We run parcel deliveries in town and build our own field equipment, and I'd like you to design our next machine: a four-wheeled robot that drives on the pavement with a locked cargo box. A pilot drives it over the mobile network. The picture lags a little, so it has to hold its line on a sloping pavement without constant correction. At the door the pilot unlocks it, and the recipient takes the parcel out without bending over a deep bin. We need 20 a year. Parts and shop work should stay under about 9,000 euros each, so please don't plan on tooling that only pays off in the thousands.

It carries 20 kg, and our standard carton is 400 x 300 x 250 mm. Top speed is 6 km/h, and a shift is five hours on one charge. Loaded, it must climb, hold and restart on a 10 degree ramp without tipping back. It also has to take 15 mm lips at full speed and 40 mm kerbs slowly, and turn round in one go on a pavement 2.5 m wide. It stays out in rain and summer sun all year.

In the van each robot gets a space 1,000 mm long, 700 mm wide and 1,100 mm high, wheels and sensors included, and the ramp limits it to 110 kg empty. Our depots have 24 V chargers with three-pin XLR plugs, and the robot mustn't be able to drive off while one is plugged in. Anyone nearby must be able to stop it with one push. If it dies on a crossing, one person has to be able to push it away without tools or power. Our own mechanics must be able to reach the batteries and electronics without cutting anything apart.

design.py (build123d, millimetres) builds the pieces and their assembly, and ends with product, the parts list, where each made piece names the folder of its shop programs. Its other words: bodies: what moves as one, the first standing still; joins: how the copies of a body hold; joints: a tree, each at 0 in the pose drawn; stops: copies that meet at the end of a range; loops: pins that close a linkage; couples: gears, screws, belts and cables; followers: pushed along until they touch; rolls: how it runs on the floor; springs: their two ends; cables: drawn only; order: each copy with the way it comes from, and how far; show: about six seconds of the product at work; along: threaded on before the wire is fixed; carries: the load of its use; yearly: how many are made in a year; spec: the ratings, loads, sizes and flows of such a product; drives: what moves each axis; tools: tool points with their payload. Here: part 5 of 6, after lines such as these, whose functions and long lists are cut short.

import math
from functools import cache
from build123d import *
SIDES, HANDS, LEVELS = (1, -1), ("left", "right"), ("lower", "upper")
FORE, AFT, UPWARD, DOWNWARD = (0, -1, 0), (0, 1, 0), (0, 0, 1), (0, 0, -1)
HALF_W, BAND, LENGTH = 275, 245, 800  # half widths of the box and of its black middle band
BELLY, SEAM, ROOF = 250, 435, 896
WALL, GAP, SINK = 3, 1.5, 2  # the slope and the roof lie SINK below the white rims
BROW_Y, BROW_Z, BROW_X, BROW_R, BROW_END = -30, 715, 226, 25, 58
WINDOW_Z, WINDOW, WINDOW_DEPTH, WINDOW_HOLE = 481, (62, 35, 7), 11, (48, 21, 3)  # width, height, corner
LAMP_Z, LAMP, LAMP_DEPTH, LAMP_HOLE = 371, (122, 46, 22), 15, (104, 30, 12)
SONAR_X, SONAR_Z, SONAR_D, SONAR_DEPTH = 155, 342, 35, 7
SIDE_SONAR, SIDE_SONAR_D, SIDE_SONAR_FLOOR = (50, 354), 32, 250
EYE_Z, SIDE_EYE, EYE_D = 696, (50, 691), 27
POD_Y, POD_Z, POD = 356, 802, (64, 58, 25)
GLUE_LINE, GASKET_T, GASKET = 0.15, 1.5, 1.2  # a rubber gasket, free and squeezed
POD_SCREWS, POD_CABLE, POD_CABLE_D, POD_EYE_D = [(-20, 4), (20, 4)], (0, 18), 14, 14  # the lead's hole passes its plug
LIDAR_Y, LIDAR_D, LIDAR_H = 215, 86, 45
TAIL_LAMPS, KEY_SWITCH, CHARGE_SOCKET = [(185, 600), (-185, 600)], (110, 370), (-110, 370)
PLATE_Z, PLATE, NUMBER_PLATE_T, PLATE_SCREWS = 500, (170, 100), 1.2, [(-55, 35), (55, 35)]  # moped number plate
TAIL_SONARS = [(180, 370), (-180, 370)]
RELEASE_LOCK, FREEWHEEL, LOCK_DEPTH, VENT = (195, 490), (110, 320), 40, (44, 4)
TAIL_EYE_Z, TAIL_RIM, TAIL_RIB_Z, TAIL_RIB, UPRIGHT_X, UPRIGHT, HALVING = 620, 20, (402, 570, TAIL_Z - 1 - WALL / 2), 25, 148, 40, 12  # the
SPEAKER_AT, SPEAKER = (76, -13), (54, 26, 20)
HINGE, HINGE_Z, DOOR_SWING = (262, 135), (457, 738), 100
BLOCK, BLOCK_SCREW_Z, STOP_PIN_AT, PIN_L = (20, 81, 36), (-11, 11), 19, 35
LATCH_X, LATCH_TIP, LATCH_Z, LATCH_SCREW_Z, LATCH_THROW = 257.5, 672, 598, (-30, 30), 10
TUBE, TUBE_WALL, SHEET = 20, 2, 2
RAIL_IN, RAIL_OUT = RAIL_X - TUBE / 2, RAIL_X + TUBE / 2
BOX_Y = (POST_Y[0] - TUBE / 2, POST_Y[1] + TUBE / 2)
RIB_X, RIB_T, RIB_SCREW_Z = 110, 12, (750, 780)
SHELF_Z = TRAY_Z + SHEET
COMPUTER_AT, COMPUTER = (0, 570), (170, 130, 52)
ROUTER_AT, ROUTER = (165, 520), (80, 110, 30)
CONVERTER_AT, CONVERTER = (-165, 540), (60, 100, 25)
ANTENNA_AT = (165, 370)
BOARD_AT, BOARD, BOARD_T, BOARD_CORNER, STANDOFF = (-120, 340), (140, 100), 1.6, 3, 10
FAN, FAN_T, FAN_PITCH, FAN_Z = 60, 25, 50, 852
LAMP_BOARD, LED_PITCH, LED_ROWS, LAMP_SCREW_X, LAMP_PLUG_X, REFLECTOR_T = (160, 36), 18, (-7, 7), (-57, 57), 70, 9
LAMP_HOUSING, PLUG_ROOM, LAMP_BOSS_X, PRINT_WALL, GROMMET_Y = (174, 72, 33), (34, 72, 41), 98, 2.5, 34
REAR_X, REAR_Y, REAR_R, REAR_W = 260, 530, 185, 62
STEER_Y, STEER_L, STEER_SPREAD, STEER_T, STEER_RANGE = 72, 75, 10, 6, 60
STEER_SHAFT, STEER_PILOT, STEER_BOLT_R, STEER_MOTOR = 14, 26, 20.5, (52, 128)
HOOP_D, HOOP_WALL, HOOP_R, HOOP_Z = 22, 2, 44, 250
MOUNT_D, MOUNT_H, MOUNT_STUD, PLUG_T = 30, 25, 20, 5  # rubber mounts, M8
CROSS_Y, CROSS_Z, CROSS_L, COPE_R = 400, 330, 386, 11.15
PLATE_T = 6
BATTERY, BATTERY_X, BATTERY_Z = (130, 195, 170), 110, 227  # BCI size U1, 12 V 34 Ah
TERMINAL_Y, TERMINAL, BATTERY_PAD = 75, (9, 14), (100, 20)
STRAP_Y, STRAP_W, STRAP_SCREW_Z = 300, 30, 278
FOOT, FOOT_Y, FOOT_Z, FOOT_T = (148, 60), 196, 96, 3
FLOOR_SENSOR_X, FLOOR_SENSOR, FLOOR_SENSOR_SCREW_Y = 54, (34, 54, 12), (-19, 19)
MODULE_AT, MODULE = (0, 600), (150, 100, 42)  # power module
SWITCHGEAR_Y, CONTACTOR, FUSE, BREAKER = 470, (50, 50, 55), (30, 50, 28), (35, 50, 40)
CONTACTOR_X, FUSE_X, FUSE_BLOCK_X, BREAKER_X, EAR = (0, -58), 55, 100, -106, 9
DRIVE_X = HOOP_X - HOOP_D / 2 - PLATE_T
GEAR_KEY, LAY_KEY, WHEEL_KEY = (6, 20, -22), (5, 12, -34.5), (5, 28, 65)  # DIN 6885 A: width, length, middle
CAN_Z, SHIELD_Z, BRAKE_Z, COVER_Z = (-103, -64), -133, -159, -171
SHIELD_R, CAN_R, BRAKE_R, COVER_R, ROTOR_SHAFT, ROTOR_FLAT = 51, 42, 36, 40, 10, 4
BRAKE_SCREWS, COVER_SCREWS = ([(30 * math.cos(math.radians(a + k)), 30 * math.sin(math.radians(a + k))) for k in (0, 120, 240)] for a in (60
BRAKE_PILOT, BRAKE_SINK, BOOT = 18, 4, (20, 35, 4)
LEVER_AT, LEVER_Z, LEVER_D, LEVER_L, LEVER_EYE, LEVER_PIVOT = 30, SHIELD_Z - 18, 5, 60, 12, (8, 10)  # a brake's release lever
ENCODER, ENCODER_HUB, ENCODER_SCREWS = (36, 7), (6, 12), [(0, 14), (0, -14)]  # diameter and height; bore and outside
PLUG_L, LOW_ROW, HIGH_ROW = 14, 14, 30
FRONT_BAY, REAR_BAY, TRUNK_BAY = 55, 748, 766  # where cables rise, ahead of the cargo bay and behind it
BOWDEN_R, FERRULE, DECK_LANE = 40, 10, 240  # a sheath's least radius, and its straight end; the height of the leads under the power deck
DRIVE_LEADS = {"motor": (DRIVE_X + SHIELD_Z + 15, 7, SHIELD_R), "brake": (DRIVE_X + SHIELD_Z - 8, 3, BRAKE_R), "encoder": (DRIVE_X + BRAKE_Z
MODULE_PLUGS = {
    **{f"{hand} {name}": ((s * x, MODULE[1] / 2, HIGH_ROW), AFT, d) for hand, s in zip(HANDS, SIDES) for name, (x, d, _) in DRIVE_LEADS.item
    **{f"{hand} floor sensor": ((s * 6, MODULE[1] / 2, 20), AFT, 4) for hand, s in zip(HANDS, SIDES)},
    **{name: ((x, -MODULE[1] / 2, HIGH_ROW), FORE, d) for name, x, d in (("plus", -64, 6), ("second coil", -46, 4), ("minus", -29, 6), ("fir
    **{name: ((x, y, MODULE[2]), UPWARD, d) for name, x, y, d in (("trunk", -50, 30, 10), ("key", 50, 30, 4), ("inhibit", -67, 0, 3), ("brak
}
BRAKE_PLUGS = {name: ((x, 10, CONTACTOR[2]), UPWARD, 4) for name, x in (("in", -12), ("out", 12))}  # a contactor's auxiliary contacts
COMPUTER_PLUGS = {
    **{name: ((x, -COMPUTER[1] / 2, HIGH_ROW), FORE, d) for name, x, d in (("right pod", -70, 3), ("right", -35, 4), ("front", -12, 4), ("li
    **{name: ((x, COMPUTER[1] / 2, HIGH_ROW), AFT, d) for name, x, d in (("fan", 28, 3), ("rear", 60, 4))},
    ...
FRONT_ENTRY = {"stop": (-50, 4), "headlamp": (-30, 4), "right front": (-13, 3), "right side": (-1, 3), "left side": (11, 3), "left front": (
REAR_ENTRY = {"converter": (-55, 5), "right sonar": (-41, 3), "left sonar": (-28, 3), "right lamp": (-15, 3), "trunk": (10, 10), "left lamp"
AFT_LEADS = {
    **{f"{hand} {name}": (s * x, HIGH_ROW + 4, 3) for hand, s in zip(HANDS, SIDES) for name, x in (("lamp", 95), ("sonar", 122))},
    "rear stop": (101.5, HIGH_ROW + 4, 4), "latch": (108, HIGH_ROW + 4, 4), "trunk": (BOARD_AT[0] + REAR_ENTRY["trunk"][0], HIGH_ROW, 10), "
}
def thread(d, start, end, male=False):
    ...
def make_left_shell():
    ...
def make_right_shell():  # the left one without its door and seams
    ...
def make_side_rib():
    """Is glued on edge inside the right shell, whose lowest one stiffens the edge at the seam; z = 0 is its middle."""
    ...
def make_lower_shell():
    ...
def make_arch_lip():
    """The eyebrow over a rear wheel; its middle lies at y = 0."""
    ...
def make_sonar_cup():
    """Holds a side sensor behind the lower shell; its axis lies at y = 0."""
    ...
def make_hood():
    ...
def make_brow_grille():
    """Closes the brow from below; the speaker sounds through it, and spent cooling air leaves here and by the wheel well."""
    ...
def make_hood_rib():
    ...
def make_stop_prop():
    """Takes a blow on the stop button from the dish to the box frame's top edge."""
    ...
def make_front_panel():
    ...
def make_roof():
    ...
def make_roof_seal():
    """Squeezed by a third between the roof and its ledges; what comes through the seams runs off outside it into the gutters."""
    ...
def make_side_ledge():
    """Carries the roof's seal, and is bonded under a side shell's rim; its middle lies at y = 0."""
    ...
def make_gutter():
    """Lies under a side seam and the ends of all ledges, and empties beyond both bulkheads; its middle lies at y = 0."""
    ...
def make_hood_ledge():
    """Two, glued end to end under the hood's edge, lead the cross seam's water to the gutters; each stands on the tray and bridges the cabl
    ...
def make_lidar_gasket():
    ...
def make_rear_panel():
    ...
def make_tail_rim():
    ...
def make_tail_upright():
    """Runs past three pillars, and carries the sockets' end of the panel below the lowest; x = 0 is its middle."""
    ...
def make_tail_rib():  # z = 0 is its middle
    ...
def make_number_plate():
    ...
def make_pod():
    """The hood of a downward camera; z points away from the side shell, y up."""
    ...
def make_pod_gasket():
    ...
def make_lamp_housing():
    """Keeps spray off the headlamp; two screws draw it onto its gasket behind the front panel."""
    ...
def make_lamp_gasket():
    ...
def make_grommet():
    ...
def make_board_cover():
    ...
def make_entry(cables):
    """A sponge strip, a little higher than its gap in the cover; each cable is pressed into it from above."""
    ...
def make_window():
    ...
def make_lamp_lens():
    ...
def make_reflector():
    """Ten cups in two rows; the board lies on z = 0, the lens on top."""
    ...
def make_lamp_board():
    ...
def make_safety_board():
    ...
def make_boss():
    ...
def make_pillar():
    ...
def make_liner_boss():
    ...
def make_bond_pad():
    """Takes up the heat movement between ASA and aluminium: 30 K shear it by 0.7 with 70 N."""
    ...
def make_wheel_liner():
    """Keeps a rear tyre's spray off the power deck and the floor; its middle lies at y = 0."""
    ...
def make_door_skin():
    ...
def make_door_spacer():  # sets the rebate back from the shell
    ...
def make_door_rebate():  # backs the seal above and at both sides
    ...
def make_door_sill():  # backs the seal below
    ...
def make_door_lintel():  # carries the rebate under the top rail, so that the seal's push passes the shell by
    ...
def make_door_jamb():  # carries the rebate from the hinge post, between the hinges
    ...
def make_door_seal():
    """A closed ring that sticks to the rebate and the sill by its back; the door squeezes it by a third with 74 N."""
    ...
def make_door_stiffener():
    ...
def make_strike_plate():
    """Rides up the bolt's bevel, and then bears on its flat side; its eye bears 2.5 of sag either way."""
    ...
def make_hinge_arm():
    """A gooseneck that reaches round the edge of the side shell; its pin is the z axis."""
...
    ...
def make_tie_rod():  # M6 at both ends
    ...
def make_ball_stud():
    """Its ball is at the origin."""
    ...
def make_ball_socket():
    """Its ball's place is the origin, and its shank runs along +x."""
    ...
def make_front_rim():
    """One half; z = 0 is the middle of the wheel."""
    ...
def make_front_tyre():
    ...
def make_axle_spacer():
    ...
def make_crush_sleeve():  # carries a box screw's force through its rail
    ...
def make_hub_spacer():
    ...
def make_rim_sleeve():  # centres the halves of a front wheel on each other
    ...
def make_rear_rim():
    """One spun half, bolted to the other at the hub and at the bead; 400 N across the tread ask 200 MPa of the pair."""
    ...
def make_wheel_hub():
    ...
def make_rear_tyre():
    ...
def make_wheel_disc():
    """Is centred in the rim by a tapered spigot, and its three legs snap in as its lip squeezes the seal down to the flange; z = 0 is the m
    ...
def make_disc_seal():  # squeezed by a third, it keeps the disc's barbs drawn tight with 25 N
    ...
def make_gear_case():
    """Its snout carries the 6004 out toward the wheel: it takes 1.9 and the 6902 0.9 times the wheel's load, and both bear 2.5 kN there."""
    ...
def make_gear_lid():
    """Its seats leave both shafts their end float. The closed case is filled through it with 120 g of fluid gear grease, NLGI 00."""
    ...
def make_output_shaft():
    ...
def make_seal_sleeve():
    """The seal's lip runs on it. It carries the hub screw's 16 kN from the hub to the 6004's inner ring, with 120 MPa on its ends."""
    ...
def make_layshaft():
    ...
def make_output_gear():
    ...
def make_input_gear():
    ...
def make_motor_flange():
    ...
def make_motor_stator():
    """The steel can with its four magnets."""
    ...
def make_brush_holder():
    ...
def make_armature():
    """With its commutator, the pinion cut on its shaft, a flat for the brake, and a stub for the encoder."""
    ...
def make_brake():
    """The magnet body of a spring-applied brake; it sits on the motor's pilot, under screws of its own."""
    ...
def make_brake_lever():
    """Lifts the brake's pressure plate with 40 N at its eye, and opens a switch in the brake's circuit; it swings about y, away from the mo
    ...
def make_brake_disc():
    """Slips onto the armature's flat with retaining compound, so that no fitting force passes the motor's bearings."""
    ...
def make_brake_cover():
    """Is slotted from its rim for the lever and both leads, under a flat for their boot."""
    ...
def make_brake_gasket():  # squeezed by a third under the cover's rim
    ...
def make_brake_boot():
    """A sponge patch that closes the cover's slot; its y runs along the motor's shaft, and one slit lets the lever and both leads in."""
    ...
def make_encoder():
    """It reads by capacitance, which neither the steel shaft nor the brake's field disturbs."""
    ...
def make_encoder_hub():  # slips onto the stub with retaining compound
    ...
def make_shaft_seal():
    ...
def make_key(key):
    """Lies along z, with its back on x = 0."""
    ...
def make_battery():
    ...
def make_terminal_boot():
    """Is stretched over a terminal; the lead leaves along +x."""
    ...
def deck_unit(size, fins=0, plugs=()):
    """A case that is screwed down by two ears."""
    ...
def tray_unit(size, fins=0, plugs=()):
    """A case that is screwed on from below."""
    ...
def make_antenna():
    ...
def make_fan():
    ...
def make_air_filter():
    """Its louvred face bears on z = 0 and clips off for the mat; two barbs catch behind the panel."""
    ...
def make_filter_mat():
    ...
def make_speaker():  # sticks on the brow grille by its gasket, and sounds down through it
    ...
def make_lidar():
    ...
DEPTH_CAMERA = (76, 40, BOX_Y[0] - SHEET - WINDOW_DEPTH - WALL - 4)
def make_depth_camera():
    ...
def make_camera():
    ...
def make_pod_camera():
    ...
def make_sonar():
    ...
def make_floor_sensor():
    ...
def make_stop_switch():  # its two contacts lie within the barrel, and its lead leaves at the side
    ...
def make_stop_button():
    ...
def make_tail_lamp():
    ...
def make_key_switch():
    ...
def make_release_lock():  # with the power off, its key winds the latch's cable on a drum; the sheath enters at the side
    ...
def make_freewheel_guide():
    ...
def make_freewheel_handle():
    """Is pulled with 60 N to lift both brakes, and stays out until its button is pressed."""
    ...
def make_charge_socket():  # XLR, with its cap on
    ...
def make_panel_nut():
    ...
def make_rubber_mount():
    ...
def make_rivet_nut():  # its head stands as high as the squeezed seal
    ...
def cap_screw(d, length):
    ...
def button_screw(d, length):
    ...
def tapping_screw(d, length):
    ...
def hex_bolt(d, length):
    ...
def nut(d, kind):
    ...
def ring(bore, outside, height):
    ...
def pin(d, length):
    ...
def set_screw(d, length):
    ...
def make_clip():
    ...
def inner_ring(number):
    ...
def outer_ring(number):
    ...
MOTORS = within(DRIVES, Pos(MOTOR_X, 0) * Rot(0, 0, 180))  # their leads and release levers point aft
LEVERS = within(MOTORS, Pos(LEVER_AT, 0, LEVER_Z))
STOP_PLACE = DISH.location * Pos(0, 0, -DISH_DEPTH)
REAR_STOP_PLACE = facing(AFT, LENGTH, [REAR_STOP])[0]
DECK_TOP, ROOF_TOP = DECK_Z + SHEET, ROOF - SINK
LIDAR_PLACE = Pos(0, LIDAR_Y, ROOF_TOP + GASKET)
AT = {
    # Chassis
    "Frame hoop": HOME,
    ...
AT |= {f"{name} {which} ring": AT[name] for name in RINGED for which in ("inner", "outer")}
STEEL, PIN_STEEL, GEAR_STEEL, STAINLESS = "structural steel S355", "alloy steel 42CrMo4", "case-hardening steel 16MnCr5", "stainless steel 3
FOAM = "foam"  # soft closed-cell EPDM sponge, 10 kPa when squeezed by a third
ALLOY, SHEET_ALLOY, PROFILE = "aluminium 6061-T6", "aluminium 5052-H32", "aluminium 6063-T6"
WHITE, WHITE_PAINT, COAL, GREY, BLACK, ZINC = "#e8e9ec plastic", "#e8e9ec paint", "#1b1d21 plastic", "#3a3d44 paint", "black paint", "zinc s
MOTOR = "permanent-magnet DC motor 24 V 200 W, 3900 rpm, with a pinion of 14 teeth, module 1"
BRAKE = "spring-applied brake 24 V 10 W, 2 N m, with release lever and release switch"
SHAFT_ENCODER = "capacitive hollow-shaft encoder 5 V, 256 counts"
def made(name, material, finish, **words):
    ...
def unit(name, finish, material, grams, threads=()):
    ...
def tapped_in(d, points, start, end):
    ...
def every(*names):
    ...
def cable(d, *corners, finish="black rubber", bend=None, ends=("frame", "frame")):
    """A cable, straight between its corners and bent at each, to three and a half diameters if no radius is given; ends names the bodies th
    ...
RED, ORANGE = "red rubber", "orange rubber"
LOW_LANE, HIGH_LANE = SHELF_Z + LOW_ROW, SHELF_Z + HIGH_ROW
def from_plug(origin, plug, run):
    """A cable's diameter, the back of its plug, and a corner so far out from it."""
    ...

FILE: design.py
def power_cables():
    module = lambda name, run: from_plug((*MODULE_AT, DECK_TOP), MODULE_PLUGS[name], run)
    contact = lambda k, name: from_plug((CONTACTOR_X[k], SWITCHGEAR_Y, DECK_TOP), BRAKE_PLUGS[name], 16)
    post_x, post_z, low, high = BATTERY_X - TERMINAL[0], BATTERY_TOP + TERMINAL[1] / 2, DECK_TOP + LOW_ROW + 2, DECK_TOP + HIGH_ROW
    front, back, fuse_top = BATTERY_Y - TERMINAL_Y, BATTERY_Y + TERMINAL_Y, DECK_TOP + FUSE[2]
    behind = MODULE_AT[1] + MODULE[1] / 2 + PLUG_L
    to_contactor, over, under = MODULE_AT[1] - MODULE[1] / 2 - PLUG_L - SWITCHGEAR_Y - CONTACTOR[1] / 2, CROSS_Z + 15, BATTERY_Z - 9
    yield cable(6, (post_x, back, post_z), (25, back, post_z), (25, back, over), (FUSE_X, SWITCHGEAR_Y - 10, over), (FUSE_X, SWITCHGEAR_Y - 10, fuse_top), finish=RED)
    for start, end in zip((FUSE_X - FUSE[0] / 2, CONTACTOR_X[0] - CONTACTOR[0] / 2), CONTACTOR_X):
        yield cable(6, (start, SWITCHGEAR_Y, low), (end + CONTACTOR[0] / 2, SWITCHGEAR_Y, low), finish=RED)
    yield cable(*module("plus", to_contactor), finish=RED)
    yield cable(*module("first coil", to_contactor))
    yield cable(*module("second coil", to_contactor))
    yield cable(*module("brakes", CONTACTOR[2] - MODULE[2] + 16), *contact(1, "in")[:0:-1])
    yield cable(*contact(1, "out"), *contact(0, "in")[:0:-1])
    yield cable(*module("minus", 110), (-25, back, over), (-25, back, post_z), (-post_x, back, post_z))
    yield cable(*module("steering", 110), (0, STRAP_Y, over + 15), (0, STEER_Y + STEER_MOTOR[0] / 2 - 2, over + 15))
    for hand, s, z, motor in zip(HANDS, SIDES, (high, low), MOTORS):
        lane, pole = s * 12, BREAKER_X + s * 8
        yield cable(6, (s * post_x, front, post_z), (lane, front, post_z), (lane, front, z), (lane, CROSS_Y + 5, z), (pole, CROSS_Y + 5, z), (pole, SWITCHGEAR_Y - BREAKER[1] / 2, z))
        for name, (x, d, entry) in DRIVE_LEADS.items():
            if name == "brake":
                start, corner = (point + Vector(s * d / 2, 0, 0) for point in contact(0, "out")[1:])
                lead = [d, start, corner, (s * x, behind + 12, corner.Z), (s * x, behind + 12, high), (s * x, behind + 85, high)]
            else:
                lead = module(f"{hand} {name}", 85)
            knee, end = ((motor * Pos(r, 0, x - DRIVE_X)).position for r in (max(entry, COVER_R + BOOT[2]) + 4 * d, entry))
            yield cable(*lead, (s * x, behind + 85, DECK_LANE), (s * x, knee.Y, DECK_LANE), knee, end)
        d, start, corner = module(f"{hand} floor sensor", 60)
        x, y, z = start.X, FOOT_Y + 12, FOOT_Z + FOOT_T + 5
        yield cable(d, start, corner, (x, corner.Y, HOOP_Z), (x, CROSS_Y + 50, HOOP_Z), (x, CROSS_Y + 20, under), (x, y, under), (x, y, z), (s * (FLOOR_SENSOR_X - FLOOR_SENSOR[0] / 2), y, z))
    (x, z), rise = KEY_SWITCH, KEY_SWITCH[1] - DECK_TOP - MODULE[2] - PLUG_L
    yield cable(4, (FUSE_X + FUSE[0] / 2, SWITCHGEAR_Y, low), (FUSE_BLOCK_X - FUSE[0] / 2, SWITCHGEAR_Y, low), finish=RED)
    d, start, corner = module("return", 18)
    yield cable(d, start, corner, (FUSE_BLOCK_X, corner.Y, low), (FUSE_BLOCK_X, SWITCHGEAR_Y + FUSE[1] / 2, low))
    yield cable(4, (FUSE_BLOCK_X, SWITCHGEAR_Y + 12, fuse_top), (FUSE_BLOCK_X, SWITCHGEAR_Y + 12, z), (x + 4, BOX_Y[1], z), (x + 4, LENGTH - 40, z), finish=RED)
    yield cable(*module("key", rise), (x - 4, BOX_Y[1], z), (x - 4, LENGTH - 40, z), finish=RED)
    x, z = CHARGE_SOCKET
    yield cable(5, (x - 3, LENGTH - 28, z), (x - 3, REAR_Y, z), (FUSE_BLOCK_X, SWITCHGEAR_Y - 12, z), (FUSE_BLOCK_X, SWITCHGEAR_Y - 12, fuse_top))
    yield cable(*module("inhibit", rise), (x + 4, BOX_Y[1], z), (x + 4, LENGTH - 28, z))
    d, start, corner = module("trunk", rise)
    x, y = BOARD_AT[0] + REAR_ENTRY["trunk"][0], BOARD_AT[1] + BOARD[1] / 2
    yield cable(d, start, corner, (start.X, TRUNK_BAY, corner.Z), (x, TRUNK_BAY, HIGH_LANE), (x, y + 90, HIGH_LANE), (x, y + 35, LOW_LANE), (x, y, LOW_LANE), finish=ORANGE)


def signal_cables():
    computer = lambda name, run=50: from_plug((*COMPUTER_AT, SHELF_Z), COMPUTER_PLUGS[name], run)
    ahead = lambda name: from_plug((*BOARD_AT, SHELF_Z), ((FRONT_ENTRY[name][0], PLUG_L - BOARD[1] / 2, LOW_ROW), FORE, FRONT_ENTRY[name][1]), 35)
    astern = lambda name, run=35: from_plug((*BOARD_AT, SHELF_Z), ((REAR_ENTRY[name][0], BOARD[1] / 2 - PLUG_L, LOW_ROW), AFT, REAR_ENTRY[name][1]), run)
    down_to = lambda x, y, z: ((x, FRONT_BAY, LOW_LANE), (x, FRONT_BAY, z), (x, y, z))
    aft_lane = lambda name: [(AFT_LEADS[name][0], y, SHELF_Z + AFT_LEADS[name][1]) for y in (ROUTER_AT[1] - 60, REAR_BAY)]

    stop = STOP_PLACE * Pos(0, 11, -18)
    yield cable(*ahead("stop"), (stop * Pos(0, 20, 0)).position, stop.position)
    stop = REAR_STOP_PLACE * Pos(0, 11, -18)
    yield cable(*astern("rear stop"), *aft_lane("rear stop"), (stop * Pos(0, 20, REAR_BAY + 18 - LENGTH)).position, (stop * Pos(0, 20, 0)).position, stop.position)
    yield cable(*ahead("headlamp"), *down_to(-LAMP_PLUG_X, FRONT_BAY, WINDOW_Z)[:2], (-LAMP_PLUG_X, GROMMET_Y, SEAM), (-LAMP_PLUG_X, GROMMET_Y, LAMP_Z + 4))
    yield cable(*computer("front", 380), *down_to(0, WALL + 22, EYE_Z))
    yield cable(*computer("depth"), *down_to(30, FRONT_BAY, WINDOW_Z + DEPTH_CAMERA[1] / 2)[:2])
    yield cable(*computer("lidar"), (0, LIDAR_Y, HIGH_LANE + 12), LIDAR_PLACE.position)
    yield cable(*computer("speaker"), *down_to(SPEAKER_AT[0], SPEAKER_AT[1] + SPEAKER[1] / 2, BROW_Z + WALL + SPEAKER[2] / 2))
    d, start, corner = computer("can", 240)
    yield cable(d, start, corner, *ahead("can")[:0:-1])
    for hand, s in zip(HANDS, SIDES):
        yield cable(*ahead(f"{hand} front"), *down_to(s * SONAR_X, SONAR_DEPTH + WALL + 20, SONAR_Z))
        (y, z), x = SIDE_SONAR, s * (SONAR_X - 15)
        yield cable(*ahead(f"{hand} side"), (x, y, LOW_LANE), (x, y, z), (s * (SIDE_SONAR_FLOOR - WALL - 20), y, z))
        (y, z), x = SIDE_EYE, s * (RIB_X + 18)
        yield cable(*computer(hand, 260), (x, y, LOW_LANE), (x, y, z), (s * (HALF_W - WALL - 22), y, z))
        x, z = s * (HALF_W + GASKET + 12), POD_Z + POD_CABLE[1]
        yield cable(*computer(f"{hand} pod"), (s * (RAIL_IN - 20), POD_Y + 85, HIGH_LANE), (s * RAIL_IN, POD_Y, z), (x, POD_Y, z), (x, POD_Y, POD_Z - 8))
        x, z = TAIL_LAMPS[0]
        yield cable(*astern(f"{hand} lamp"), *aft_lane(f"{hand} lamp"), (s * x, REAR_BAY, z), (s * x, LENGTH - 16, z))
        x, z = TAIL_SONARS[0]
        yield cable(*astern(f"{hand} sonar"), *aft_lane(f"{hand} sonar"), (s * (x - 55), REAR_BAY - 12, PLATE_Z), (s * x, REAR_BAY - 12, z), (s * x, LENGTH - WALL - 20, z))
    y = REAR_BAY - 6
    yield cable(*astern("latch"), *aft_lane("latch"), (RAIL_IN - 10, REAR_BAY, HINGE_Z[1]), (LEAD_X, y, LATCH_Z + 8), (LEAD_X, BOX_Y[1], LATCH_Z + 8))
    d, start, corner = computer("rear", 100)
    yield cable(d, start, corner, (start.X, corner.Y, TAIL_EYE_Z), (0, corner.Y, TAIL_EYE_Z), (0, LENGTH - WALL - 22, TAIL_EYE_Z))
    yield cable(*computer("fan", FAN_Y - SHEET - FAN_T - COMPUTER_AT[1] - COMPUTER[1] / 2 - PLUG_L))
    yield cable(*astern("converter", CONVERTER_AT[1] - CONVERTER[1] / 2 - BOARD_AT[1] - BOARD[1] / 2), finish=RED)
    yield cable(*computer("supply", -CONVERTER_AT[0] - (CONVERTER[0] + COMPUTER[0]) / 2 - PLUG_L), finish=RED)
    yield cable(*computer("router", ROUTER_AT[0] - (ROUTER[0] + COMPUTER[0]) / 2 - PLUG_L))
    yield cable(3, (ROUTER_AT[0], ROUTER_AT[1] - ROUTER[1] / 2, SHELF_Z + 6), (ROUTER_AT[0], ANTENNA_AT[1] + 30, SHELF_Z + 6))


def pull_cables():
    """The door's release in one bend, and the freewheel's.

    That works as a bicycle's V-brake does: its loose sheath pushes the left lever inward as hard as its wire, which goes on, draws the right one.
    """
    latch, (x, z) = Vector(LEAD_X, BOX_Y[1], LATCH_Z - 8), RELEASE_LOCK
    corner = latch + Vector(AFT) * (FERRULE + BOWDEN_R)
    lock = Vector(x, corner.Y, z)
    yield cable(4, latch, corner, lock + (corner - lock).normalized() * 11, bend=BOWDEN_R)
    left, right = ((lever * Pos(LEVER_L, 0, LEVER_D / 2 + 0.5)).position for lever in LEVERS)
    (x, z), y = FREEWHEEL, LENGTH - LOCK_DEPTH - FERRULE - BOWDEN_R
    way = [(x, LENGTH - LOCK_DEPTH, z), (x, y, z), (x, y, left.Z), (x, left.Y, left.Z)]
    yield cable(4, *way, left, bend=BOWDEN_R, ends=("freewheel handle", "left brake lever"))
    yield cable(1.5, *way, right, finish="steel", bend=BOWDEN_R, ends=("freewheel handle", "right brake lever"))


WELDS = [
    ("Cross tube", "Frame hoop"), ("Nose bracket", "Frame hoop"), ("Front beam", "Nose bracket"), ("Head tube", "Front beam"), ("Front post", "Front beam"),
    ("Drive plate", "Frame hoop"), ("Guard tab", "Frame hoop"), ("Sensor tab", "Frame hoop"), ("Battery tray", "Frame hoop"), ("Battery divider", "Battery tray"),
    ("Power deck", "Cross tube"), ("Strap pad", "Battery tray"), ("Guard sleeve", "Guard"),
    ("Sensor post", "Sensor foot"), ("Kingpin", "Fork"), ("Steering arm", "Fork"), ("Kingpin", "Steering arm"), ("Crown doubler", "Fork"), ("Lock stop", "Nose bracket"),
    ("Leg stay", "Front beam"), ("Leg stay", "Frame hoop"), ("Front mount rail", "Sill rail"), ("Rear mount rail", "Sill rail"), ("Parcel stop", "Rear floor"),
]
PRESSES = [
    ("Standoff", "Electronics tray"), ("Lower kingpin bearing outer ring", "Head tube"), ("Terminal boot", "Battery"),
    ("Wheel bearing outer ring", "Front rim"),
    ("Output bearing inner ring", "Output shaft"), ("Tail bearing inner ring", "Output shaft"), ("Layshaft bearing inner ring", "Layshaft"),
    ("Output gear", "Output shaft"), ("Input gear", "Layshaft"), ("Shaft seal", "Gear case"), ("Lid dowel", "Gear case"),
    ("Hinge pin", "Hinge block"), ("Stop pin", "Hinge block"),
]
BONDS = [
    ("Skirt rail", "Skirt tape"), ("Skirt tape", "Lower shell"), ("Arch lip", "Lower shell"), ("Sonar cup", "Lower shell"), ("Hood rib", "Hood"), ("Brow grille", "Hood"), ("Pod camera", "Pod"),
    ("Window", "Front panel"), ("Lamp lens", "Front panel"), ("Reflector", "Lamp lens"), ("Door pad", "Door skin"), ("Door pad", "Door stiffener"), ("Boss pad", "Boss"),
    ("Door spacer", "Left shell"), ("Door rebate", "Door spacer"), ("Door seal", "Door rebate"), ("Door seal", "Door sill"), ("Disc seal", "Wheel disc"),
    ("Antenna", "Electronics tray"), ("Front cable entry", "Electronics tray"), ("Rear cable entry", "Electronics tray"), ("Cable grommet", "Power deck"),
    ("Lamp gasket", "Front panel"), ("Lamp boss", "Front panel"), ("Lamp grommet", "Lamp housing"), ("Pod gasket", "Pod"), ("Partition seal", "Electronics tray"),
    ("Roof seal", "Roof"), ("Hood ledge", "Hood"), ("Lidar gasket", "Lidar"), ("Stop prop", "Hood"), ("Brake gasket", "Brush holder"), ("Brake boot", "Brake cover"),
    ("Encoder hub", "Armature"), ("Brake disc", "Armature"), ("Duct gasket", "Air duct"), ("Speaker", "Brow grille"),
    ("Side rib", "Right shell"), ("Liner boss pad", "Liner boss"), ("Liner boss pad", "Right shell"),
    ("Tail rim", "Rear panel"), ("Tail upright", "Rear panel"), ("Tail rib", "Rear panel"), ("Tail rib", "Tail rim"),
]
POSTS = every("Hinge post", "Latch post", "Liner post")

if __name__ == "__main__":
    assembly = Compound(children=[
        *[place * piece for piece in [make_frame_hoop()] for place in AT["Frame hoop"]],  # Frame hoop
        *[place * piece for piece in [make_cross_tube()] for place in AT["Cross tube"]],  # Cross tube
        *[place * piece for piece in [make_nose_bracket()] for place in AT["Nose bracket"]],  # Nose bracket
        *[place * piece for piece in [make_lock_stop()] for place in AT["Lock stop"]],  # Lock stop
        *[place * piece for piece in [make_front_beam()] for place in AT["Front beam"]],  # Front beam
        *[place * piece for piece in [make_head_tube()] for place in AT["Head tube"]],  # Head tube
        *[place * piece for piece in [make_leg_stay()] for place in AT["Leg stay"]],  # Leg stay
        *[place * piece for piece in [make_front_post()] for place in AT["Front post"]],  # Front post
        *[place * piece for piece in [make_post_plug()] for place in AT["Post plug"]],  # Post plug
        *[place * piece for piece in [make_drive_plate()] for place in AT["Drive plate"]],  # Drive plate
        *[place * piece for piece in [make_guard_tab()] for place in AT["Guard tab"]],  # Guard tab
        *[place * piece for piece in [make_battery_tray()] for place in AT["Battery tray"]],  # Battery tray
        *[place * piece for piece in [make_battery_divider()] for place in AT["Battery divider"]],  # Battery divider
        *[place * piece for piece in [make_power_deck()] for place in AT["Power deck"]],  # Power deck
        *[place * piece for piece in [make_sensor_tab()] for place in AT["Sensor tab"]],  # Sensor tab
        *[place * piece for piece in [make_guard()] for place in AT["Guard"]],  # Guard
        *[place * piece for piece in [make_guard_sleeve()] for place in AT["Guard sleeve"]],  # Guard sleeve
        *[place * piece for piece in [cap_screw(6, 30)] for place in AT["Guard screw"]],  # Guard screw
        *[place * piece for piece in [make_sensor_post()] for place in AT["Sensor post"]],  # Sensor post
        *[place * piece for piece in [make_sensor_foot()] for place in AT["Sensor foot"]],  # Sensor foot
        *[place * piece for piece in [button_screw(6, 10)] for place in AT["Sensor post screw"]],  # Sensor post screw
        *[place * piece for piece in [make_floor_sensor()] for place in AT["Floor sensor"]],  # Floor sensor
        *[place * piece for piece in [button_screw(4, 10)] for place in AT["Floor sensor screw"]],  # Floor sensor screw
        *[place * piece for piece in [make_battery()] for place in AT["Battery"]],  # Battery
        *[place * piece for piece in [make_terminal_boot()] for place in AT["Terminal boot"]],  # Terminal boot
        *[place * piece for piece in [make_battery_pad()] for place in AT["Battery pad"]],  # Battery pad
        *[place * piece for piece in [make_battery_strap()] for place in AT["Battery strap"]],  # Battery strap
        *[place * piece for piece in [make_strap_pad()] for place in AT["Strap pad"]],  # Strap pad
        *[place * piece for piece in [button_screw(6, 8)] for place in AT["Strap screw"]],  # Strap screw
        *[place * piece for piece in [make_cable_grommet()] for place in AT["Cable grommet"]],  # Cable grommet
        *[place * piece for piece in [deck_unit(MODULE, 8, MODULE_PLUGS.values())] for place in AT["Power module"]],  # Power module
        *[place * piece for piece in [deck_unit(CONTACTOR, plugs=BRAKE_PLUGS.values())] for place in AT["Contactor"]],  # Contactor
        *[place * piece for piece in [deck_unit(FUSE)] for place in AT["Main fuse"]],  # Main fuse
        *[place * piece for piece in [deck_unit(FUSE)] for place in AT["Fuse block"]],  # Fuse block
        *[place * piece for piece in [deck_unit(BREAKER)] for place in AT["Breaker"]],  # Breaker
        *[place * piece for piece in [tapping_screw(4.2, 9.5)] for place in AT["Deck screw"]],  # Deck screw
        *[place * piece for piece in [make_rubber_mount()] for place in AT["Rubber mount"]],  # Rubber mount
        *[place * piece for piece in [make_gear_case()] for place in AT["Gear case"]],  # Gear case
        *[place * piece for piece in [make_gear_lid()] for place in AT["Gear lid"]],  # Gear lid
        *[place * piece for piece in [pin(5, 20)] for place in AT["Lid dowel"]],  # Lid dowel
        *[place * piece for piece in [cap_screw(5, 20)] for place in AT["Lid screw"]],  # Lid screw
        *[place * piece for piece in [set_screw(8, 10)] for place in AT["Grease plug"]],  # Grease plug
        *[place * piece for piece in [make_output_shaft()] for place in AT["Output shaft"]],  # Output shaft
        *[place * piece for piece in [make_output_gear()] for place in AT["Output gear"]],  # Output gear
        *[place * piece for piece in [make_key(GEAR_KEY)] for place in AT["Output gear key"]],  # Output gear key
        *[place * piece for piece in [inner_ring(6004)] for place in AT["Output bearing inner ring"]],  # Output bearing inner ring
        *[place * piece for piece in [outer_ring(6004)] for place in AT["Output bearing outer ring"]],  # Output bearing outer ring
        *[place * piece for piece in [inner_ring(6902)] for place in AT["Tail bearing inner ring"]],  # Tail bearing inner ring
        *[place * piece for piece in [outer_ring(6902)] for place in AT["Tail bearing outer ring"]],  # Tail bearing outer ring
        *[place * piece for piece in [make_shaft_seal()] for place in AT["Shaft seal"]],  # Shaft seal
        *[place * piece for piece in [make_seal_sleeve()] for place in AT["Seal sleeve"]],  # Seal sleeve
        *[place * piece for piece in [make_layshaft()] for place in AT["Layshaft"]],  # Layshaft
        *[place * piece for piece in [make_input_gear()] for place in AT["Input gear"]],  # Input gear
        *[place * piece for piece in [make_key(LAY_KEY)] for place in AT["Input gear key"]],  # Input gear key
        *[place * piece for piece in [inner_ring(6900)] for place in AT["Layshaft bearing inner ring"]],  # Layshaft bearing inner ring
        *[place * piece for piece in [outer_ring(6900)] for place in AT["Layshaft bearing outer ring"]],  # Layshaft bearing outer ring
        *[place * piece for piece in [make_motor_flange()] for place in AT["Motor flange"]],  # Motor flange
        *[place * piece for piece in [make_motor_stator()] for place in AT["Motor stator"]],  # Motor stator
        *[place * piece for piece in [make_brush_holder()] for place in AT["Brush holder"]],  # Brush holder
        *[place * piece for piece in [make_armature()] for place in AT["Armature"]],  # Armature
        *[place * piece for piece in [make_brake()] for place in AT["Brake"]],  # Brake
        *[place * piece for piece in [make_brake_disc()] for place in AT["Brake disc"]],  # Brake disc
        *[place * piece for piece in [make_brake_lever()] for place in AT["Brake lever"]],  # Brake lever
        *[place * piece for piece in [make_brake_cover()] for place in AT["Brake cover"]],  # Brake cover
        *[place * piece for piece in [make_brake_gasket()] for place in AT["Brake gasket"]],  # Brake gasket
        *[place * piece for piece in [make_brake_boot()] for place in AT["Brake boot"]],  # Brake boot
        *[place * piece for piece in [cap_screw(4, 30)] for place in AT["Brake screw"]],  # Brake screw
        *[place * piece for piece in [cap_screw(5, 90)] for place in AT["Tie bolt"]],  # Tie bolt
        *[place * piece for piece in [cap_screw(4, 20)] for place in AT["Cover screw"]],  # Cover screw
        *[place * piece for piece in [make_encoder()] for place in AT["Encoder"]],  # Encoder
        *[place * piece for piece in [make_encoder_hub()] for place in AT["Encoder hub"]],  # Encoder hub
        *[place * piece for piece in [button_screw(3, 12)] for place in AT["Encoder screw"]],  # Encoder screw
        *[place * piece for piece in [button_screw(8, 20)] for place in AT["Mount bolt"]],  # Mount bolt
        *[place * piece for piece in [make_anti_tip_arm()] for place in AT["Anti-tip arm"]],  # Anti-tip arm
        *[place * piece for piece in [cap_screw(8, 30)] for place in AT["Anti-tip bolt"]],  # Anti-tip bolt
        *[place * piece for piece in [make_anti_tip_sleeve()] for place in AT["Anti-tip sleeve"]],  # Anti-tip sleeve
        *[place * piece for piece in [make_anti_tip_wheel()] for place in AT["Anti-tip wheel"]],  # Anti-tip wheel
        *[place * piece for piece in [ring(8.4, 16, 1.6)] for place in AT["Anti-tip washer"]],  # Anti-tip washer
        *[place * piece for piece in [button_screw(8, 45)] for place in AT["Anti-tip screw"]],  # Anti-tip screw
        *[place * piece for piece in [nut(8, "lock")] for place in AT["Anti-tip nut"]],  # Anti-tip nut
        *[place * piece for piece in [make_key(WHEEL_KEY)] for place in AT["Wheel key"]],  # Wheel key
        *[place * piece for piece in [make_wheel_hub()] for place in AT["Wheel hub"]],  # Wheel hub
        *[place * piece for piece in [make_rear_rim()] for place in AT["Rear rim"]],  # Rear rim
        *[place * piece for piece in [make_rear_tyre()] for place in AT["Rear tyre"]],  # Rear tyre
        *[place * piece for piece in [cap_screw(6, 12)] for place in AT["Wheel screw"]],  # Wheel screw
        *[place * piece for piece in [cap_screw(6, 12)] for place in AT["Bead screw"]],  # Bead screw
        *[place * piece for piece in [nut(6, "lock")] for place in AT["Bead nut"]],  # Bead nut
        *[place * piece for piece in [ring(8.4, 23, 4)] for place in AT["Hub washer"]],  # Hub washer
        *[place * piece for piece in [cap_screw(8, 20)] for place in AT["Hub screw"]],  # Hub screw
        *[place * piece for piece in [make_wheel_disc()] for place in AT["Wheel disc"]],  # Wheel disc
        *[place * piece for piece in [make_disc_seal()] for place in AT["Disc seal"]],  # Disc seal
        *[place * piece for piece in [make_fork()] for place in AT["Fork"]],  # Fork
        *[place * piece for piece in [make_crown_doubler()] for place in AT["Crown doubler"]],  # Crown doubler
        *[place * piece for piece in [make_kingpin()] for place in AT["Kingpin"]],  # Kingpin
        *[place * piece for piece in [make_steering_arm()] for place in AT["Steering arm"]],  # Steering arm
        *[place * piece for piece in [inner_ring(6804)] for place in AT["Lower kingpin bearing inner ring"]],  # Lower kingpin bearing inner ring
        *[place * piece for piece in [outer_ring(6804)] for place in AT["Lower kingpin bearing outer ring"]],  # Lower kingpin bearing outer ring
        *[place * piece for piece in [inner_ring(6001)] for place in AT["Upper kingpin bearing inner ring"]],  # Upper kingpin bearing inner ring
        *[place * piece for piece in [outer_ring(6001)] for place in AT["Upper kingpin bearing outer ring"]],  # Upper kingpin bearing outer ring
        *[place * piece for piece in [nut(10, "lock")] for place in AT["Kingpin nut"]],  # Kingpin nut
        *[place * piece for piece in [make_front_rim()] for place in AT["Front rim"]],  # Front rim
        *[place * piece for piece in [make_front_tyre()] for place in AT["Front tyre"]],  # Front tyre
        *[place * piece for piece in [make_rim_sleeve()] for place in AT["Rim sleeve"]],  # Rim sleeve
        *[place * piece for piece in [cap_screw(6, 20)] for place in AT["Rim screw"]],  # Rim screw
        *[place * piece for piece in [nut(6, "lock")] for place in AT["Rim nut"]],  # Rim nut
        *[place * piece for piece in [inner_ring(608)] for place in AT["Wheel bearing inner ring"]],  # Wheel bearing inner ring
        *[place * piece for piece in [outer_ring(608)] for place in AT["Wheel bearing outer ring"]],  # Wheel bearing outer ring
        *[place * piece for piece in [make_hub_spacer()] for place in AT["Hub spacer"]],  # Hub spacer
        *[place * piece for piece in [make_axle_spacer()] for place in AT["Axle spacer"]],  # Axle spacer
        *[place * piece for piece in [hex_bolt(8, 90)] for place in AT["Axle bolt"]],  # Axle bolt
        *[place * piece for piece in [nut(8, "dome")] for place in AT["Axle nut"]],  # Axle nut
        *[place * piece for piece in [make_steering_motor()] for place in AT["Steering motor"]],  # Steering motor
        *[place * piece for piece in [make_steering_shaft()] for place in AT["Steering shaft"]],  # Steering shaft
        *[place * piece for piece in [button_screw(5, 12)] for place in AT["Steering motor screw"]],  # Steering motor screw
        *[place * piece for piece in [make_saver_hub()] for place in AT["Saver hub"]],  # Saver hub
        *[place * piece for piece in [make_saver_flange()] for place in AT["Saver flange"]],  # Saver flange
        *[place * piece for piece in [make_steering_lever()] for place in AT["Steering lever"]],  # Steering lever
        *[place * piece for piece in [cap_screw(4, 14)] for place in AT["Saver screw"]],  # Saver screw
        *[place * piece for piece in [cap_screw(4, 20)] for place in AT["Saver clamp screw"]],  # Saver clamp screw
        *[place * piece for piece in [ring(5.3, 20, 1.5)] for place in AT["Lever washer"]],  # Lever washer
        *[place * piece for piece in [cap_screw(5, 12)] for place in AT["Lever screw"]],  # Lever screw
        *[place * piece for piece in [make_ball_stud()] for place in AT["Ball stud"]],  # Ball stud
        *[place * piece for piece in [make_ball_socket()] for place in AT["Ball socket"]],  # Ball socket
        *[place * piece for piece in [nut(6, "lock")] for place in AT["Ball stud nut"]],  # Ball stud nut
        *[place * piece for piece in [make_tie_rod()] for place in AT["Tie rod"]],  # Tie rod
        *[place * piece for piece in [nut(6, "thin")] for place in AT["Rod nut"]],  # Rod nut
        *[place * piece for piece in [make_box_tube("Sill rail")] for place in AT["Sill rail"]],  # Sill rail
        *[place * piece for piece in [make_box_tube("Top rail")] for place in AT["Top rail"]],  # Top rail
        *[place * piece for piece in [make_box_tube("Cross rail")] for place in AT["Cross rail"]],  # Cross rail
        *[place * piece for piece in [make_box_tube("Floor rail")] for place in AT["Floor rail"]],  # Floor rail
        *[place * piece for piece in [make_box_tube("Front mount rail")] for place in AT["Front mount rail"]],  # Front mount rail
        *[place * piece for piece in [make_box_tube("Rear mount rail")] for place in AT["Rear mount rail"]],  # Rear mount rail
        *[place * piece for piece in [make_box_tube("Hinge post")] for place in AT["Hinge post"]],  # Hinge post
        *[place * piece for piece in [make_box_tube("Latch post")] for place in AT["Latch post"]],  # Latch post
        *[place * piece for piece in [make_box_tube("Liner post")] for place in AT["Liner post"]],  # Liner post
        *[place * piece for piece in [make_front_floor()] for place in AT["Front floor"]],  # Front floor
        *[place * piece for piece in [make_rear_floor()] for place in AT["Rear floor"]],  # Rear floor
        *[place * piece for piece in [make_parcel_stop()] for place in AT["Parcel stop"]],  # Parcel stop
        *[place * piece for piece in [make_floor_seal()] for place in AT["Floor seal"]],  # Floor seal
        *[place * piece for piece in [make_front_bulkhead()] for place in AT["Front bulkhead"]],  # Front bulkhead
        *[place * piece for piece in [make_rear_bulkhead()] for place in AT["Rear bulkhead"]],  # Rear bulkhead
        *[place * piece for piece in [make_side_seal()] for place in AT["Side seal"]],  # Side seal
        *[place * piece for piece in [make_liner()] for place in AT["Liner"]],  # Liner
        *[place * piece for piece in [make_electronics_tray()] for place in AT["Electronics tray"]],  # Electronics tray
        *[place * piece for piece in [make_partition_seal()] for place in AT["Partition seal"]],  # Partition seal
        *[place * piece for piece in [make_shroud()] for place in AT["Shroud"]],  # Shroud
        *[place * piece for piece in [make_air_duct()] for place in AT["Air duct"]],  # Air duct
        *[place * piece for piece in [make_rivet_nut()] for place in AT["Rivet nut"]],  # Rivet nut
        *[place * piece for piece in [button_screw(4, 12)] for place in AT["Floor screw"]],  # Floor screw
        *[place * piece for piece in [tapping_screw(4.2, 9.5)] for place in AT["Bulkhead screw"]],  # Bulkhead screw
        *[place * piece for piece in [tapping_screw(4.2, 9.5)] for place in AT["Liner screw"]],  # Liner screw
        *[place * piece for piece in [tapping_screw(4.2, 9.5)] for place in AT["Tray screw"]],  # Tray screw
        *[place * piece for piece in [make_crush_sleeve()] for place in AT["Crush sleeve"]],  # Crush sleeve
        *[place * piece for piece in [ring(8.4, 16, 1.6)] for place in AT["Box washer"]],  # Box washer
        *[place * piece for piece in [button_screw(8, 30)] for place in AT["Box screw"]],  # Box screw
        *[place * piece for piece in [tray_unit(COMPUTER, 12, COMPUTER_PLUGS.values())] for place in AT["Computer"]],  # Computer
        *[place * piece for piece in [tray_unit(ROUTER)] for place in AT["Router"]],  # Router
        *[place * piece for piece in [tray_unit(CONVERTER, 5)] for place in AT["Converter"]],  # Converter
        *[place * piece for piece in [button_screw(4, 8)] for place in AT["Unit screw"]],  # Unit screw
        *[place * piece for piece in [make_antenna()] for place in AT["Antenna"]],  # Antenna
        *[place * piece for piece in [make_safety_board()] for place in AT["Safety board"]],  # Safety board
        *[place * piece for piece in [ring(3, 4.2, STANDOFF)] for place in AT["Standoff"]],  # Standoff
        *[place * piece for piece in [button_screw(3, 6)] for place in AT["Board screw"]],  # Board screw
        *[place * piece for piece in [make_board_cover()] for place in AT["Board cover"]],  # Board cover
        *[place * piece for piece in [tapping_screw(4.2, 13)] for place in AT["Board cover screw"]],  # Board cover screw
        *[place * piece for piece in [make_entry(FRONT_ENTRY)] for place in AT["Front cable entry"]],  # Front cable entry
        *[place * piece for piece in [make_entry(REAR_ENTRY)] for place in AT["Rear cable entry"]],  # Rear cable entry
        *[place * piece for piece in [make_fan()] for place in AT["Fan"]],  # Fan
        *[place * piece for piece in [tapping_screw(4.2, 38)] for place in AT["Fan screw"]],  # Fan screw
        *[place * piece for piece in [make_duct_gasket()] for place in AT["Duct gasket"]],  # Duct gasket
        *[place * piece for piece in [make_air_filter()] for place in AT["Air filter"]],  # Air filter
        *[place * piece for piece in [make_filter_mat()] for place in AT["Filter mat"]],  # Filter mat
        *[place * piece for piece in [make_speaker()] for place in AT["Speaker"]],  # Speaker
        *[place * piece for piece in [make_depth_camera()] for place in AT["Depth camera"]],  # Depth camera
        *[place * piece for piece in [button_screw(4, 8)] for place in AT["Depth camera screw"]],  # Depth camera screw
        *[place * piece for piece in [make_lower_shell()] for place in AT["Lower shell"]],  # Lower shell
        *[place * piece for piece in [make_left_shell()] for place in AT["Left shell"]],  # Left shell
        *[place * piece for piece in [make_right_shell()] for place in AT["Right shell"]],  # Right shell
        *[place * piece for piece in [make_side_rib()] for place in AT["Side rib"]],  # Side rib
        *[place * piece for piece in [make_front_panel()] for place in AT["Front panel"]],  # Front panel
        *[place * piece for piece in [make_hood()] for place in AT["Hood"]],  # Hood
        *[place * piece for piece in [make_brow_grille()] for place in AT["Brow grille"]],  # Brow grille
        *[place * piece for piece in [make_roof()] for place in AT["Roof"]],  # Roof
        *[place * piece for piece in [make_rear_panel()] for place in AT["Rear panel"]],  # Rear panel
        *[place * piece for piece in [make_tail_rim()] for place in AT["Tail rim"]],  # Tail rim
        *[place * piece for piece in [make_tail_upright()] for place in AT["Tail upright"]],  # Tail upright
        *[place * piece for piece in [make_tail_rib()] for place in AT["Tail rib"]],  # Tail rib
        *[place * piece for piece in [make_roof_seal()] for place in AT["Roof seal"]],  # Roof seal
        *[place * piece for piece in [make_side_ledge()] for place in AT["Side ledge"]],  # Side ledge
        *[place * piece for piece in [make_gutter()] for place in AT["Gutter"]],  # Gutter
        *[place * piece for piece in [make_hood_ledge()] for place in AT["Hood ledge"]],  # Hood ledge
        *[place * piece for piece in [make_stop_prop()] for place in AT["Stop prop"]],  # Stop prop
        *[place * piece for piece in [make_skirt_rail()] for place in AT["Skirt rail"]],  # Skirt rail
        *[place * piece for piece in [make_skirt_tape()] for place in AT["Skirt tape"]],  # Skirt tape
        *[place * piece for piece in [make_wheel_liner()] for place in AT["Wheel liner"]],  # Wheel liner
        *[place * piece for piece in [tapping_screw(4.2, 13)] for place in AT["Skirt screw"]],  # Skirt screw
        *[place * piece for piece in [make_arch_lip()] for place in AT["Arch lip"]],  # Arch lip
        *[place * piece for piece in [make_sonar_cup()] for place in AT["Sonar cup"]],  # Sonar cup
        *[place * piece for piece in [make_boss()] for place in AT["Boss"]],  # Boss
        *[place * piece for piece in [make_bond_pad()] for place in AT["Boss pad"]],  # Boss pad
        *[place * piece for piece in [button_screw(5, 12)] for place in AT["Boss screw"]],  # Boss screw
        *[place * piece for piece in [make_liner_boss()] for place in AT["Liner boss"]],  # Liner boss
        *[place * piece for piece in [make_bond_pad()] for place in AT["Liner boss pad"]],  # Liner boss pad
        *[place * piece for piece in [button_screw(5, 12)] for place in AT["Liner boss screw"]],  # Liner boss screw
        *[place * piece for piece in [make_pillar()] for place in AT["Pillar"]],  # Pillar
        *[place * piece for piece in [button_screw(5, 12)] for place in AT["Pillar screw"]],  # Pillar screw
        *[place * piece for piece in [make_hood_rib()] for place in AT["Hood rib"]],  # Hood rib
        *[place * piece for piece in [tapping_screw(4.2, 16)] for place in AT["Rib screw"]],  # Rib screw
        *[place * piece for piece in [make_pod()] for place in AT["Pod"]],  # Pod
        *[place * piece for piece in [make_pod_gasket()] for place in AT["Pod gasket"]],  # Pod gasket
        *[place * piece for piece in [tapping_screw(2.9, 13)] for place in AT["Pod screw"]],  # Pod screw
        *[place * piece for piece in [make_pod_camera()] for place in AT["Pod camera"]],  # Pod camera
        *[place * piece for piece in [make_camera()] for place in AT["Camera"]],  # Camera
        *[place * piece for piece in [make_sonar()] for place in AT["Sonar"]],  # Sonar
        *[place * piece for piece in [make_window()] for place in AT["Window"]],  # Window
        *[place * piece for piece in [make_lamp_lens()] for place in AT["Lamp lens"]],  # Lamp lens
        *[place * piece for piece in [make_reflector()] for place in AT["Reflector"]],  # Reflector
        *[place * piece for piece in [make_lamp_board()] for place in AT["Lamp board"]],  # Lamp board
        *[place * piece for piece in [tapping_screw(2.9, 9.5)] for place in AT["Lamp screw"]],  # Lamp screw
        *[place * piece for piece in [make_lamp_gasket()] for place in AT["Lamp gasket"]],  # Lamp gasket
        *[place * piece for piece in [make_boss()] for place in AT["Lamp boss"]],  # Lamp boss
        *[place * piece for piece in [button_screw(5, 12)] for place in AT["Lamp housing screw"]],  # Lamp housing screw
        *[place * piece for piece in [make_lamp_housing()] for place in AT["Lamp housing"]],  # Lamp housing
        *[place * piece for piece in [make_grommet()] for place in AT["Lamp grommet"]],  # Lamp grommet
        *[place * piece for piece in [make_stop_switch()] for place in AT["Stop switch"]],  # Stop switch
        *[place * piece for piece in [make_stop_button()] for place in AT["Stop button"]],  # Stop button
        *[place * piece for piece in [make_tail_lamp()] for place in AT["Tail lamp"]],  # Tail lamp
        *[place * piece for piece in [make_key_switch()] for place in AT["Key switch"]],  # Key switch
        *[place * piece for piece in [make_charge_socket()] for place in AT["Charge socket"]],  # Charge socket
        *[place * piece for piece in [make_release_lock()] for place in AT["Release lock"]],  # Release lock
        *[place * piece for piece in [make_freewheel_guide()] for place in AT["Freewheel guide"]],  # Freewheel guide
        *[place * piece for piece in [make_freewheel_handle()] for place in AT["Freewheel handle"]],  # Freewheel handle
        *[place * piece for piece in [make_panel_nut()] for place in AT["Panel nut"]],  # Panel nut
        *[place * piece for piece in [make_number_plate()] for place in AT["Number plate"]],  # Number plate
        *[place * piece for piece in [button_screw(4, 10)] for place in AT["Plate screw"]],  # Plate screw
        *[place * piece for piece in [nut(4, "lock")] for place in AT["Plate nut"]],  # Plate nut
        *[place * piece for piece in [make_lidar()] for place in AT["Lidar"]],  # Lidar
        *[place * piece for piece in [make_lidar_gasket()] for place in AT["Lidar gasket"]],  # Lidar gasket
        *[place * piece for piece in [button_screw(4, 10)] for place in AT["Lidar screw"]],  # Lidar screw
        *[place * piece for piece in [make_door_skin()] for place in AT["Door skin"]],  # Door skin
        *[place * piece for piece in [make_door_stiffener()] for place in AT["Door stiffener"]],  # Door stiffener
        *[place * piece for piece in [make_bond_pad()] for place in AT["Door pad"]],  # Door pad
        *[place * piece for piece in [make_strike_plate()] for place in AT["Strike plate"]],  # Strike plate
        *[place * piece for piece in [button_screw(4, 6)] for place in AT["Strike screw"]],  # Strike screw
        *[place * piece for piece in [make_door_spacer()] for place in AT["Door spacer"]],  # Door spacer
        *[place * piece for piece in [make_door_rebate()] for place in AT["Door rebate"]],  # Door rebate
        *[place * piece for piece in [make_door_sill()] for place in AT["Door sill"]],  # Door sill
        *[place * piece for piece in [make_door_lintel()] for place in AT["Door lintel"]],  # Door lintel
        *[place * piece for piece in [make_door_jamb()] for place in AT["Door jamb"]],  # Door jamb
        *[place * piece for piece in [tapping_screw(4.2, 9.5)] for place in AT["Jamb screw"]],  # Jamb screw
        *[place * piece for piece in [make_door_seal()] for place in AT["Door seal"]],  # Door seal
        *[place * piece for piece in [make_hinge_block()] for place in AT["Hinge block"]],  # Hinge block
        *[place * piece for piece in [make_hinge_arm()] for place in AT["Hinge arm"]],  # Hinge arm
        *[place * piece for piece in [pin(5, PIN_L)] for place in AT["Hinge pin"]],  # Hinge pin
        *[place * piece for piece in [pin(4, PIN_L)] for place in AT["Stop pin"]],  # Stop pin
        *[place * piece for piece in [make_detent()] for place in AT["Detent"]],  # Detent
        *[place * piece for piece in [make_detent_ball()] for place in AT["Detent ball"]],  # Detent ball
        *[place * piece for piece in [button_screw(5, 16)] for place in AT["Hinge screw"]],  # Hinge screw
        *[place * piece for piece in [button_screw(4, 10)] for place in AT["Door screw"]],  # Door screw
        *[place * piece for piece in [make_latch()] for place in AT["Latch"]],  # Latch
        *[place * piece for piece in [make_latch_bolt()] for place in AT["Latch bolt"]],  # Latch bolt
        *[place * piece for piece in [button_screw(4, 12)] for place in AT["Latch screw"]],  # Latch screw
        *[place * piece for piece in [make_ejector_block()] for place in AT["Ejector block"]],  # Ejector block
        *[place * piece for piece in [make_ejector_pin()] for place in AT["Ejector pin"]],  # Ejector pin
        *[place * piece for piece in [make_ejector_spring()] for place in AT["Ejector spring"]],  # Ejector spring
        *[place * piece for piece in [make_clip()] for place in AT["Ejector clip"]],  # Ejector clip
        *[place * piece for piece in [tapping_screw(4.2, 13)] for place in AT["Ejector screw"]],  # Ejector screw
    ])

product = {
    "name": "Outdoor delivery robot",
    "yearly": 20,
    "pieces": {  # bearings are sealed on both sides, with C3 play
        # Chassis
        "Frame hoop": made("Frame hoop", STEEL, GREY),
        "Cross tube": made("Cross tube", STEEL, GREY),
        "Nose bracket": made("Nose bracket", STEEL, GREY),
        "Lock stop": made("Lock stop", STEEL, GREY),
        "Front beam": made("Front beam", STEEL, GREY),
        "Head tube": made("Head tube", STEEL, GREY),
        "Leg stay": made("Leg stay", STEEL, GREY),
        "Front post": made("Front post", STEEL, GREY),
        "Post plug": made("Post plug", STEEL, GREY, threads=tapped_in(8, [(0, 0)], PLUG_T, -10)),
        "Drive plate": made("Drive plate", STEEL, GREY, threads=tapped_in(6, [PLATE_GUARD_HOLE], PLATE_T, 0)),
        "Guard tab": made("Guard tab", STEEL, GREY),
        "Battery tray": made("Battery tray", STEEL, GREY),
        "Battery divider": made("Battery divider", STEEL, GREY),
        "Power deck": made("Power deck", STEEL, GREY),
        "Sensor tab": made("Sensor tab", STEEL, GREY),
        "Guard": made("Guard", STEEL, GREY),
        "Guard sleeve": made("Guard sleeve", STEEL, GREY),
        "Guard screw": {"bought": "ISO4762 M6x30", "finish": "zinc steel"},
        "Sensor post": made("Sensor post", STEEL, ZINC),
        "Sensor foot": made("Sensor foot", STEEL, ZINC),
        "Sensor post screw": {"bought": "ISO7380 M6x10", "finish": "zinc steel"},
        "Floor sensor": unit("optical floor distance sensor 24 V 1 W, IP67", "grey plastic", "ABS", 45, tapped_in(4, [(0, y) for y in FLOOR_SENSOR_SCREW_Y], 0, 8)),
        "Floor sensor screw": {"bought": "ISO7380 M4x10"},
        "Battery": unit("sealed lead battery U1, 12 V 34 Ah", "#d8d8d4 plastic", "PP", 10500),
        "Terminal boot": unit("battery terminal boot", "black rubber", "rubber EPDM", 4),
        "Battery pad": made("Battery pad", FOAM, "black foam"),
        "Battery strap": made("Battery strap", STEEL, BLACK),
        "Strap pad": made("Strap pad", STEEL, GREY),
        "Strap screw": {"bought": "ISO7380 M6x8"},
        "Cable grommet": made("Cable grommet", "rubber EPDM", "black rubber"),
        "Power module": unit("wheelchair power module 24 V, 2 x 40 A, with precharge, and steering, brake, charger inhibit and CAN ports, IP65", "aluminium", "aluminium A380", 1100),
        "Contactor": unit("sealed main contactor 24 V 80 A, coil 4 W, with two auxiliary contacts of 2 A and a mirror contact, IP67", "black plastic", "PA6-GF30", 300),
        "Main fuse": unit("fuse 60 A 32 V in a sealed holder, IP67", "black plastic", "PA6-GF30", 60),
        "Fuse block": unit("sealed blade fuse block 32 V with minus bar, fuses of 5 A and 10 A, IP67", "black plastic", "PA6-GF30", 50),
        "Breaker": unit("sealed thermal circuit breaker 24 V 50 A, IP67", "black plastic", "PA6-GF30", 90),
        "Deck screw": {"bought": "TAPPING 4.2x9.5"},
        "Rubber mount": unit("anti-vibration mount 30 x 25, M8 stud and M8 socket", "black rubber", "steel and rubber", 45, [thread(8, (0, 0, 0), (0, 0, -MOUNT_STUD), True), *tapped_in(8, [(0, 0)], MOUNT_H, MOUNT_H - 10)]),

        # Drive units
        "Gear case": made("Gear case", ALLOY, BLACK),
        "Gear lid": made("Gear lid", ALLOY, BLACK),
        "Lid dowel": {"bought": "ISO2338 5x20"},
        "Lid screw": {"bought": "ISO4762 M5x20"},
        "Grease plug": {"bought": "ISO4026 M8x10"},
        "Output shaft": made("Output shaft", "steel C45", ZINC),
        "Output gear": made("Output gear", GEAR_STEEL, "blackened steel"),
        "Output gear key": unit("parallel key DIN 6885 A 6 x 6 x 20", "steel", "steel C45", 5),
        "Output bearing inner ring": {"bought": "BEARING 6004"},
        "Output bearing outer ring": {"bought": "BEARING 6004"},
        "Tail bearing inner ring": {"bought": "BEARING 6902"},
        "Tail bearing outer ring": {"bought": "BEARING 6902"},
        "Shaft seal": unit("radial shaft seal DIN 3760 25 x 35 x 7", "black rubber", "rubber NBR", 6),
        "Seal sleeve": made("Seal sleeve", STAINLESS, "stainless steel"),
        "Layshaft": made("Layshaft", GEAR_STEEL, "blackened steel"),
        "Input gear": made("Input gear", GEAR_STEEL, "blackened steel"),
        "Input gear key": unit("parallel key DIN 6885 A 5 x 5 x 12", "steel", "steel C45", 2),
        "Layshaft bearing inner ring": {"bought": "BEARING 6900"},
        "Layshaft bearing outer ring": {"bought": "BEARING 6900"},
        "Motor flange": unit(MOTOR, "black paint", "aluminium A380", 280),
        "Motor stator": unit(MOTOR, "black paint", "steel", 1000),
        "Brush holder": unit(MOTOR, "black paint", "aluminium A380", 400, tapped_in(4, BRAKE_SCREWS, SHIELD_Z, SHIELD_Z + 8.5)),
        "Armature": unit(MOTOR, "steel", "steel", 950),
        "Brake": unit(BRAKE, "zinc steel", "steel", 520, tapped_in(4, COVER_SCREWS, BRAKE_Z, BRAKE_Z + 10) + tapped_in(3, ENCODER_SCREWS, BRAKE_Z, BRAKE_Z + 7)),
        "Brake disc": unit(BRAKE, "steel", "steel", 50),
        "Brake lever": unit(BRAKE, "zinc steel", "steel", 18),
        "Brake cover": made("Brake cover", "PA12", "black plastic"),
        "Brake gasket": made("Brake gasket", FOAM, "black foam"),
        "Brake boot": made("Brake boot", FOAM, "black foam"),
        "Brake screw": {"bought": "ISO4762 M4x30"},
        "Tie bolt": {"bought": "ISO4762 M5x90"},
        "Cover screw": {"bought": "ISO4762 M4x20"},
        "Encoder": unit(SHAFT_ENCODER, "black plastic", "PBT-GF30", 12),
        "Encoder hub": unit(SHAFT_ENCODER, "black plastic", "PBT-GF30", 1),
        "Encoder screw": {"bought": "ISO7380 M3x12"},
        "Mount bolt": {"bought": "ISO7380 M8x20", "finish": "zinc steel"},
        # Anti-tip wheels
        "Anti-tip arm": made("Anti-tip arm", STEEL, BLACK),
        "Anti-tip bolt": {"bought": "ISO4762 M8x30"},
        "Anti-tip sleeve": made("Anti-tip sleeve", STAINLESS, "stainless steel"),
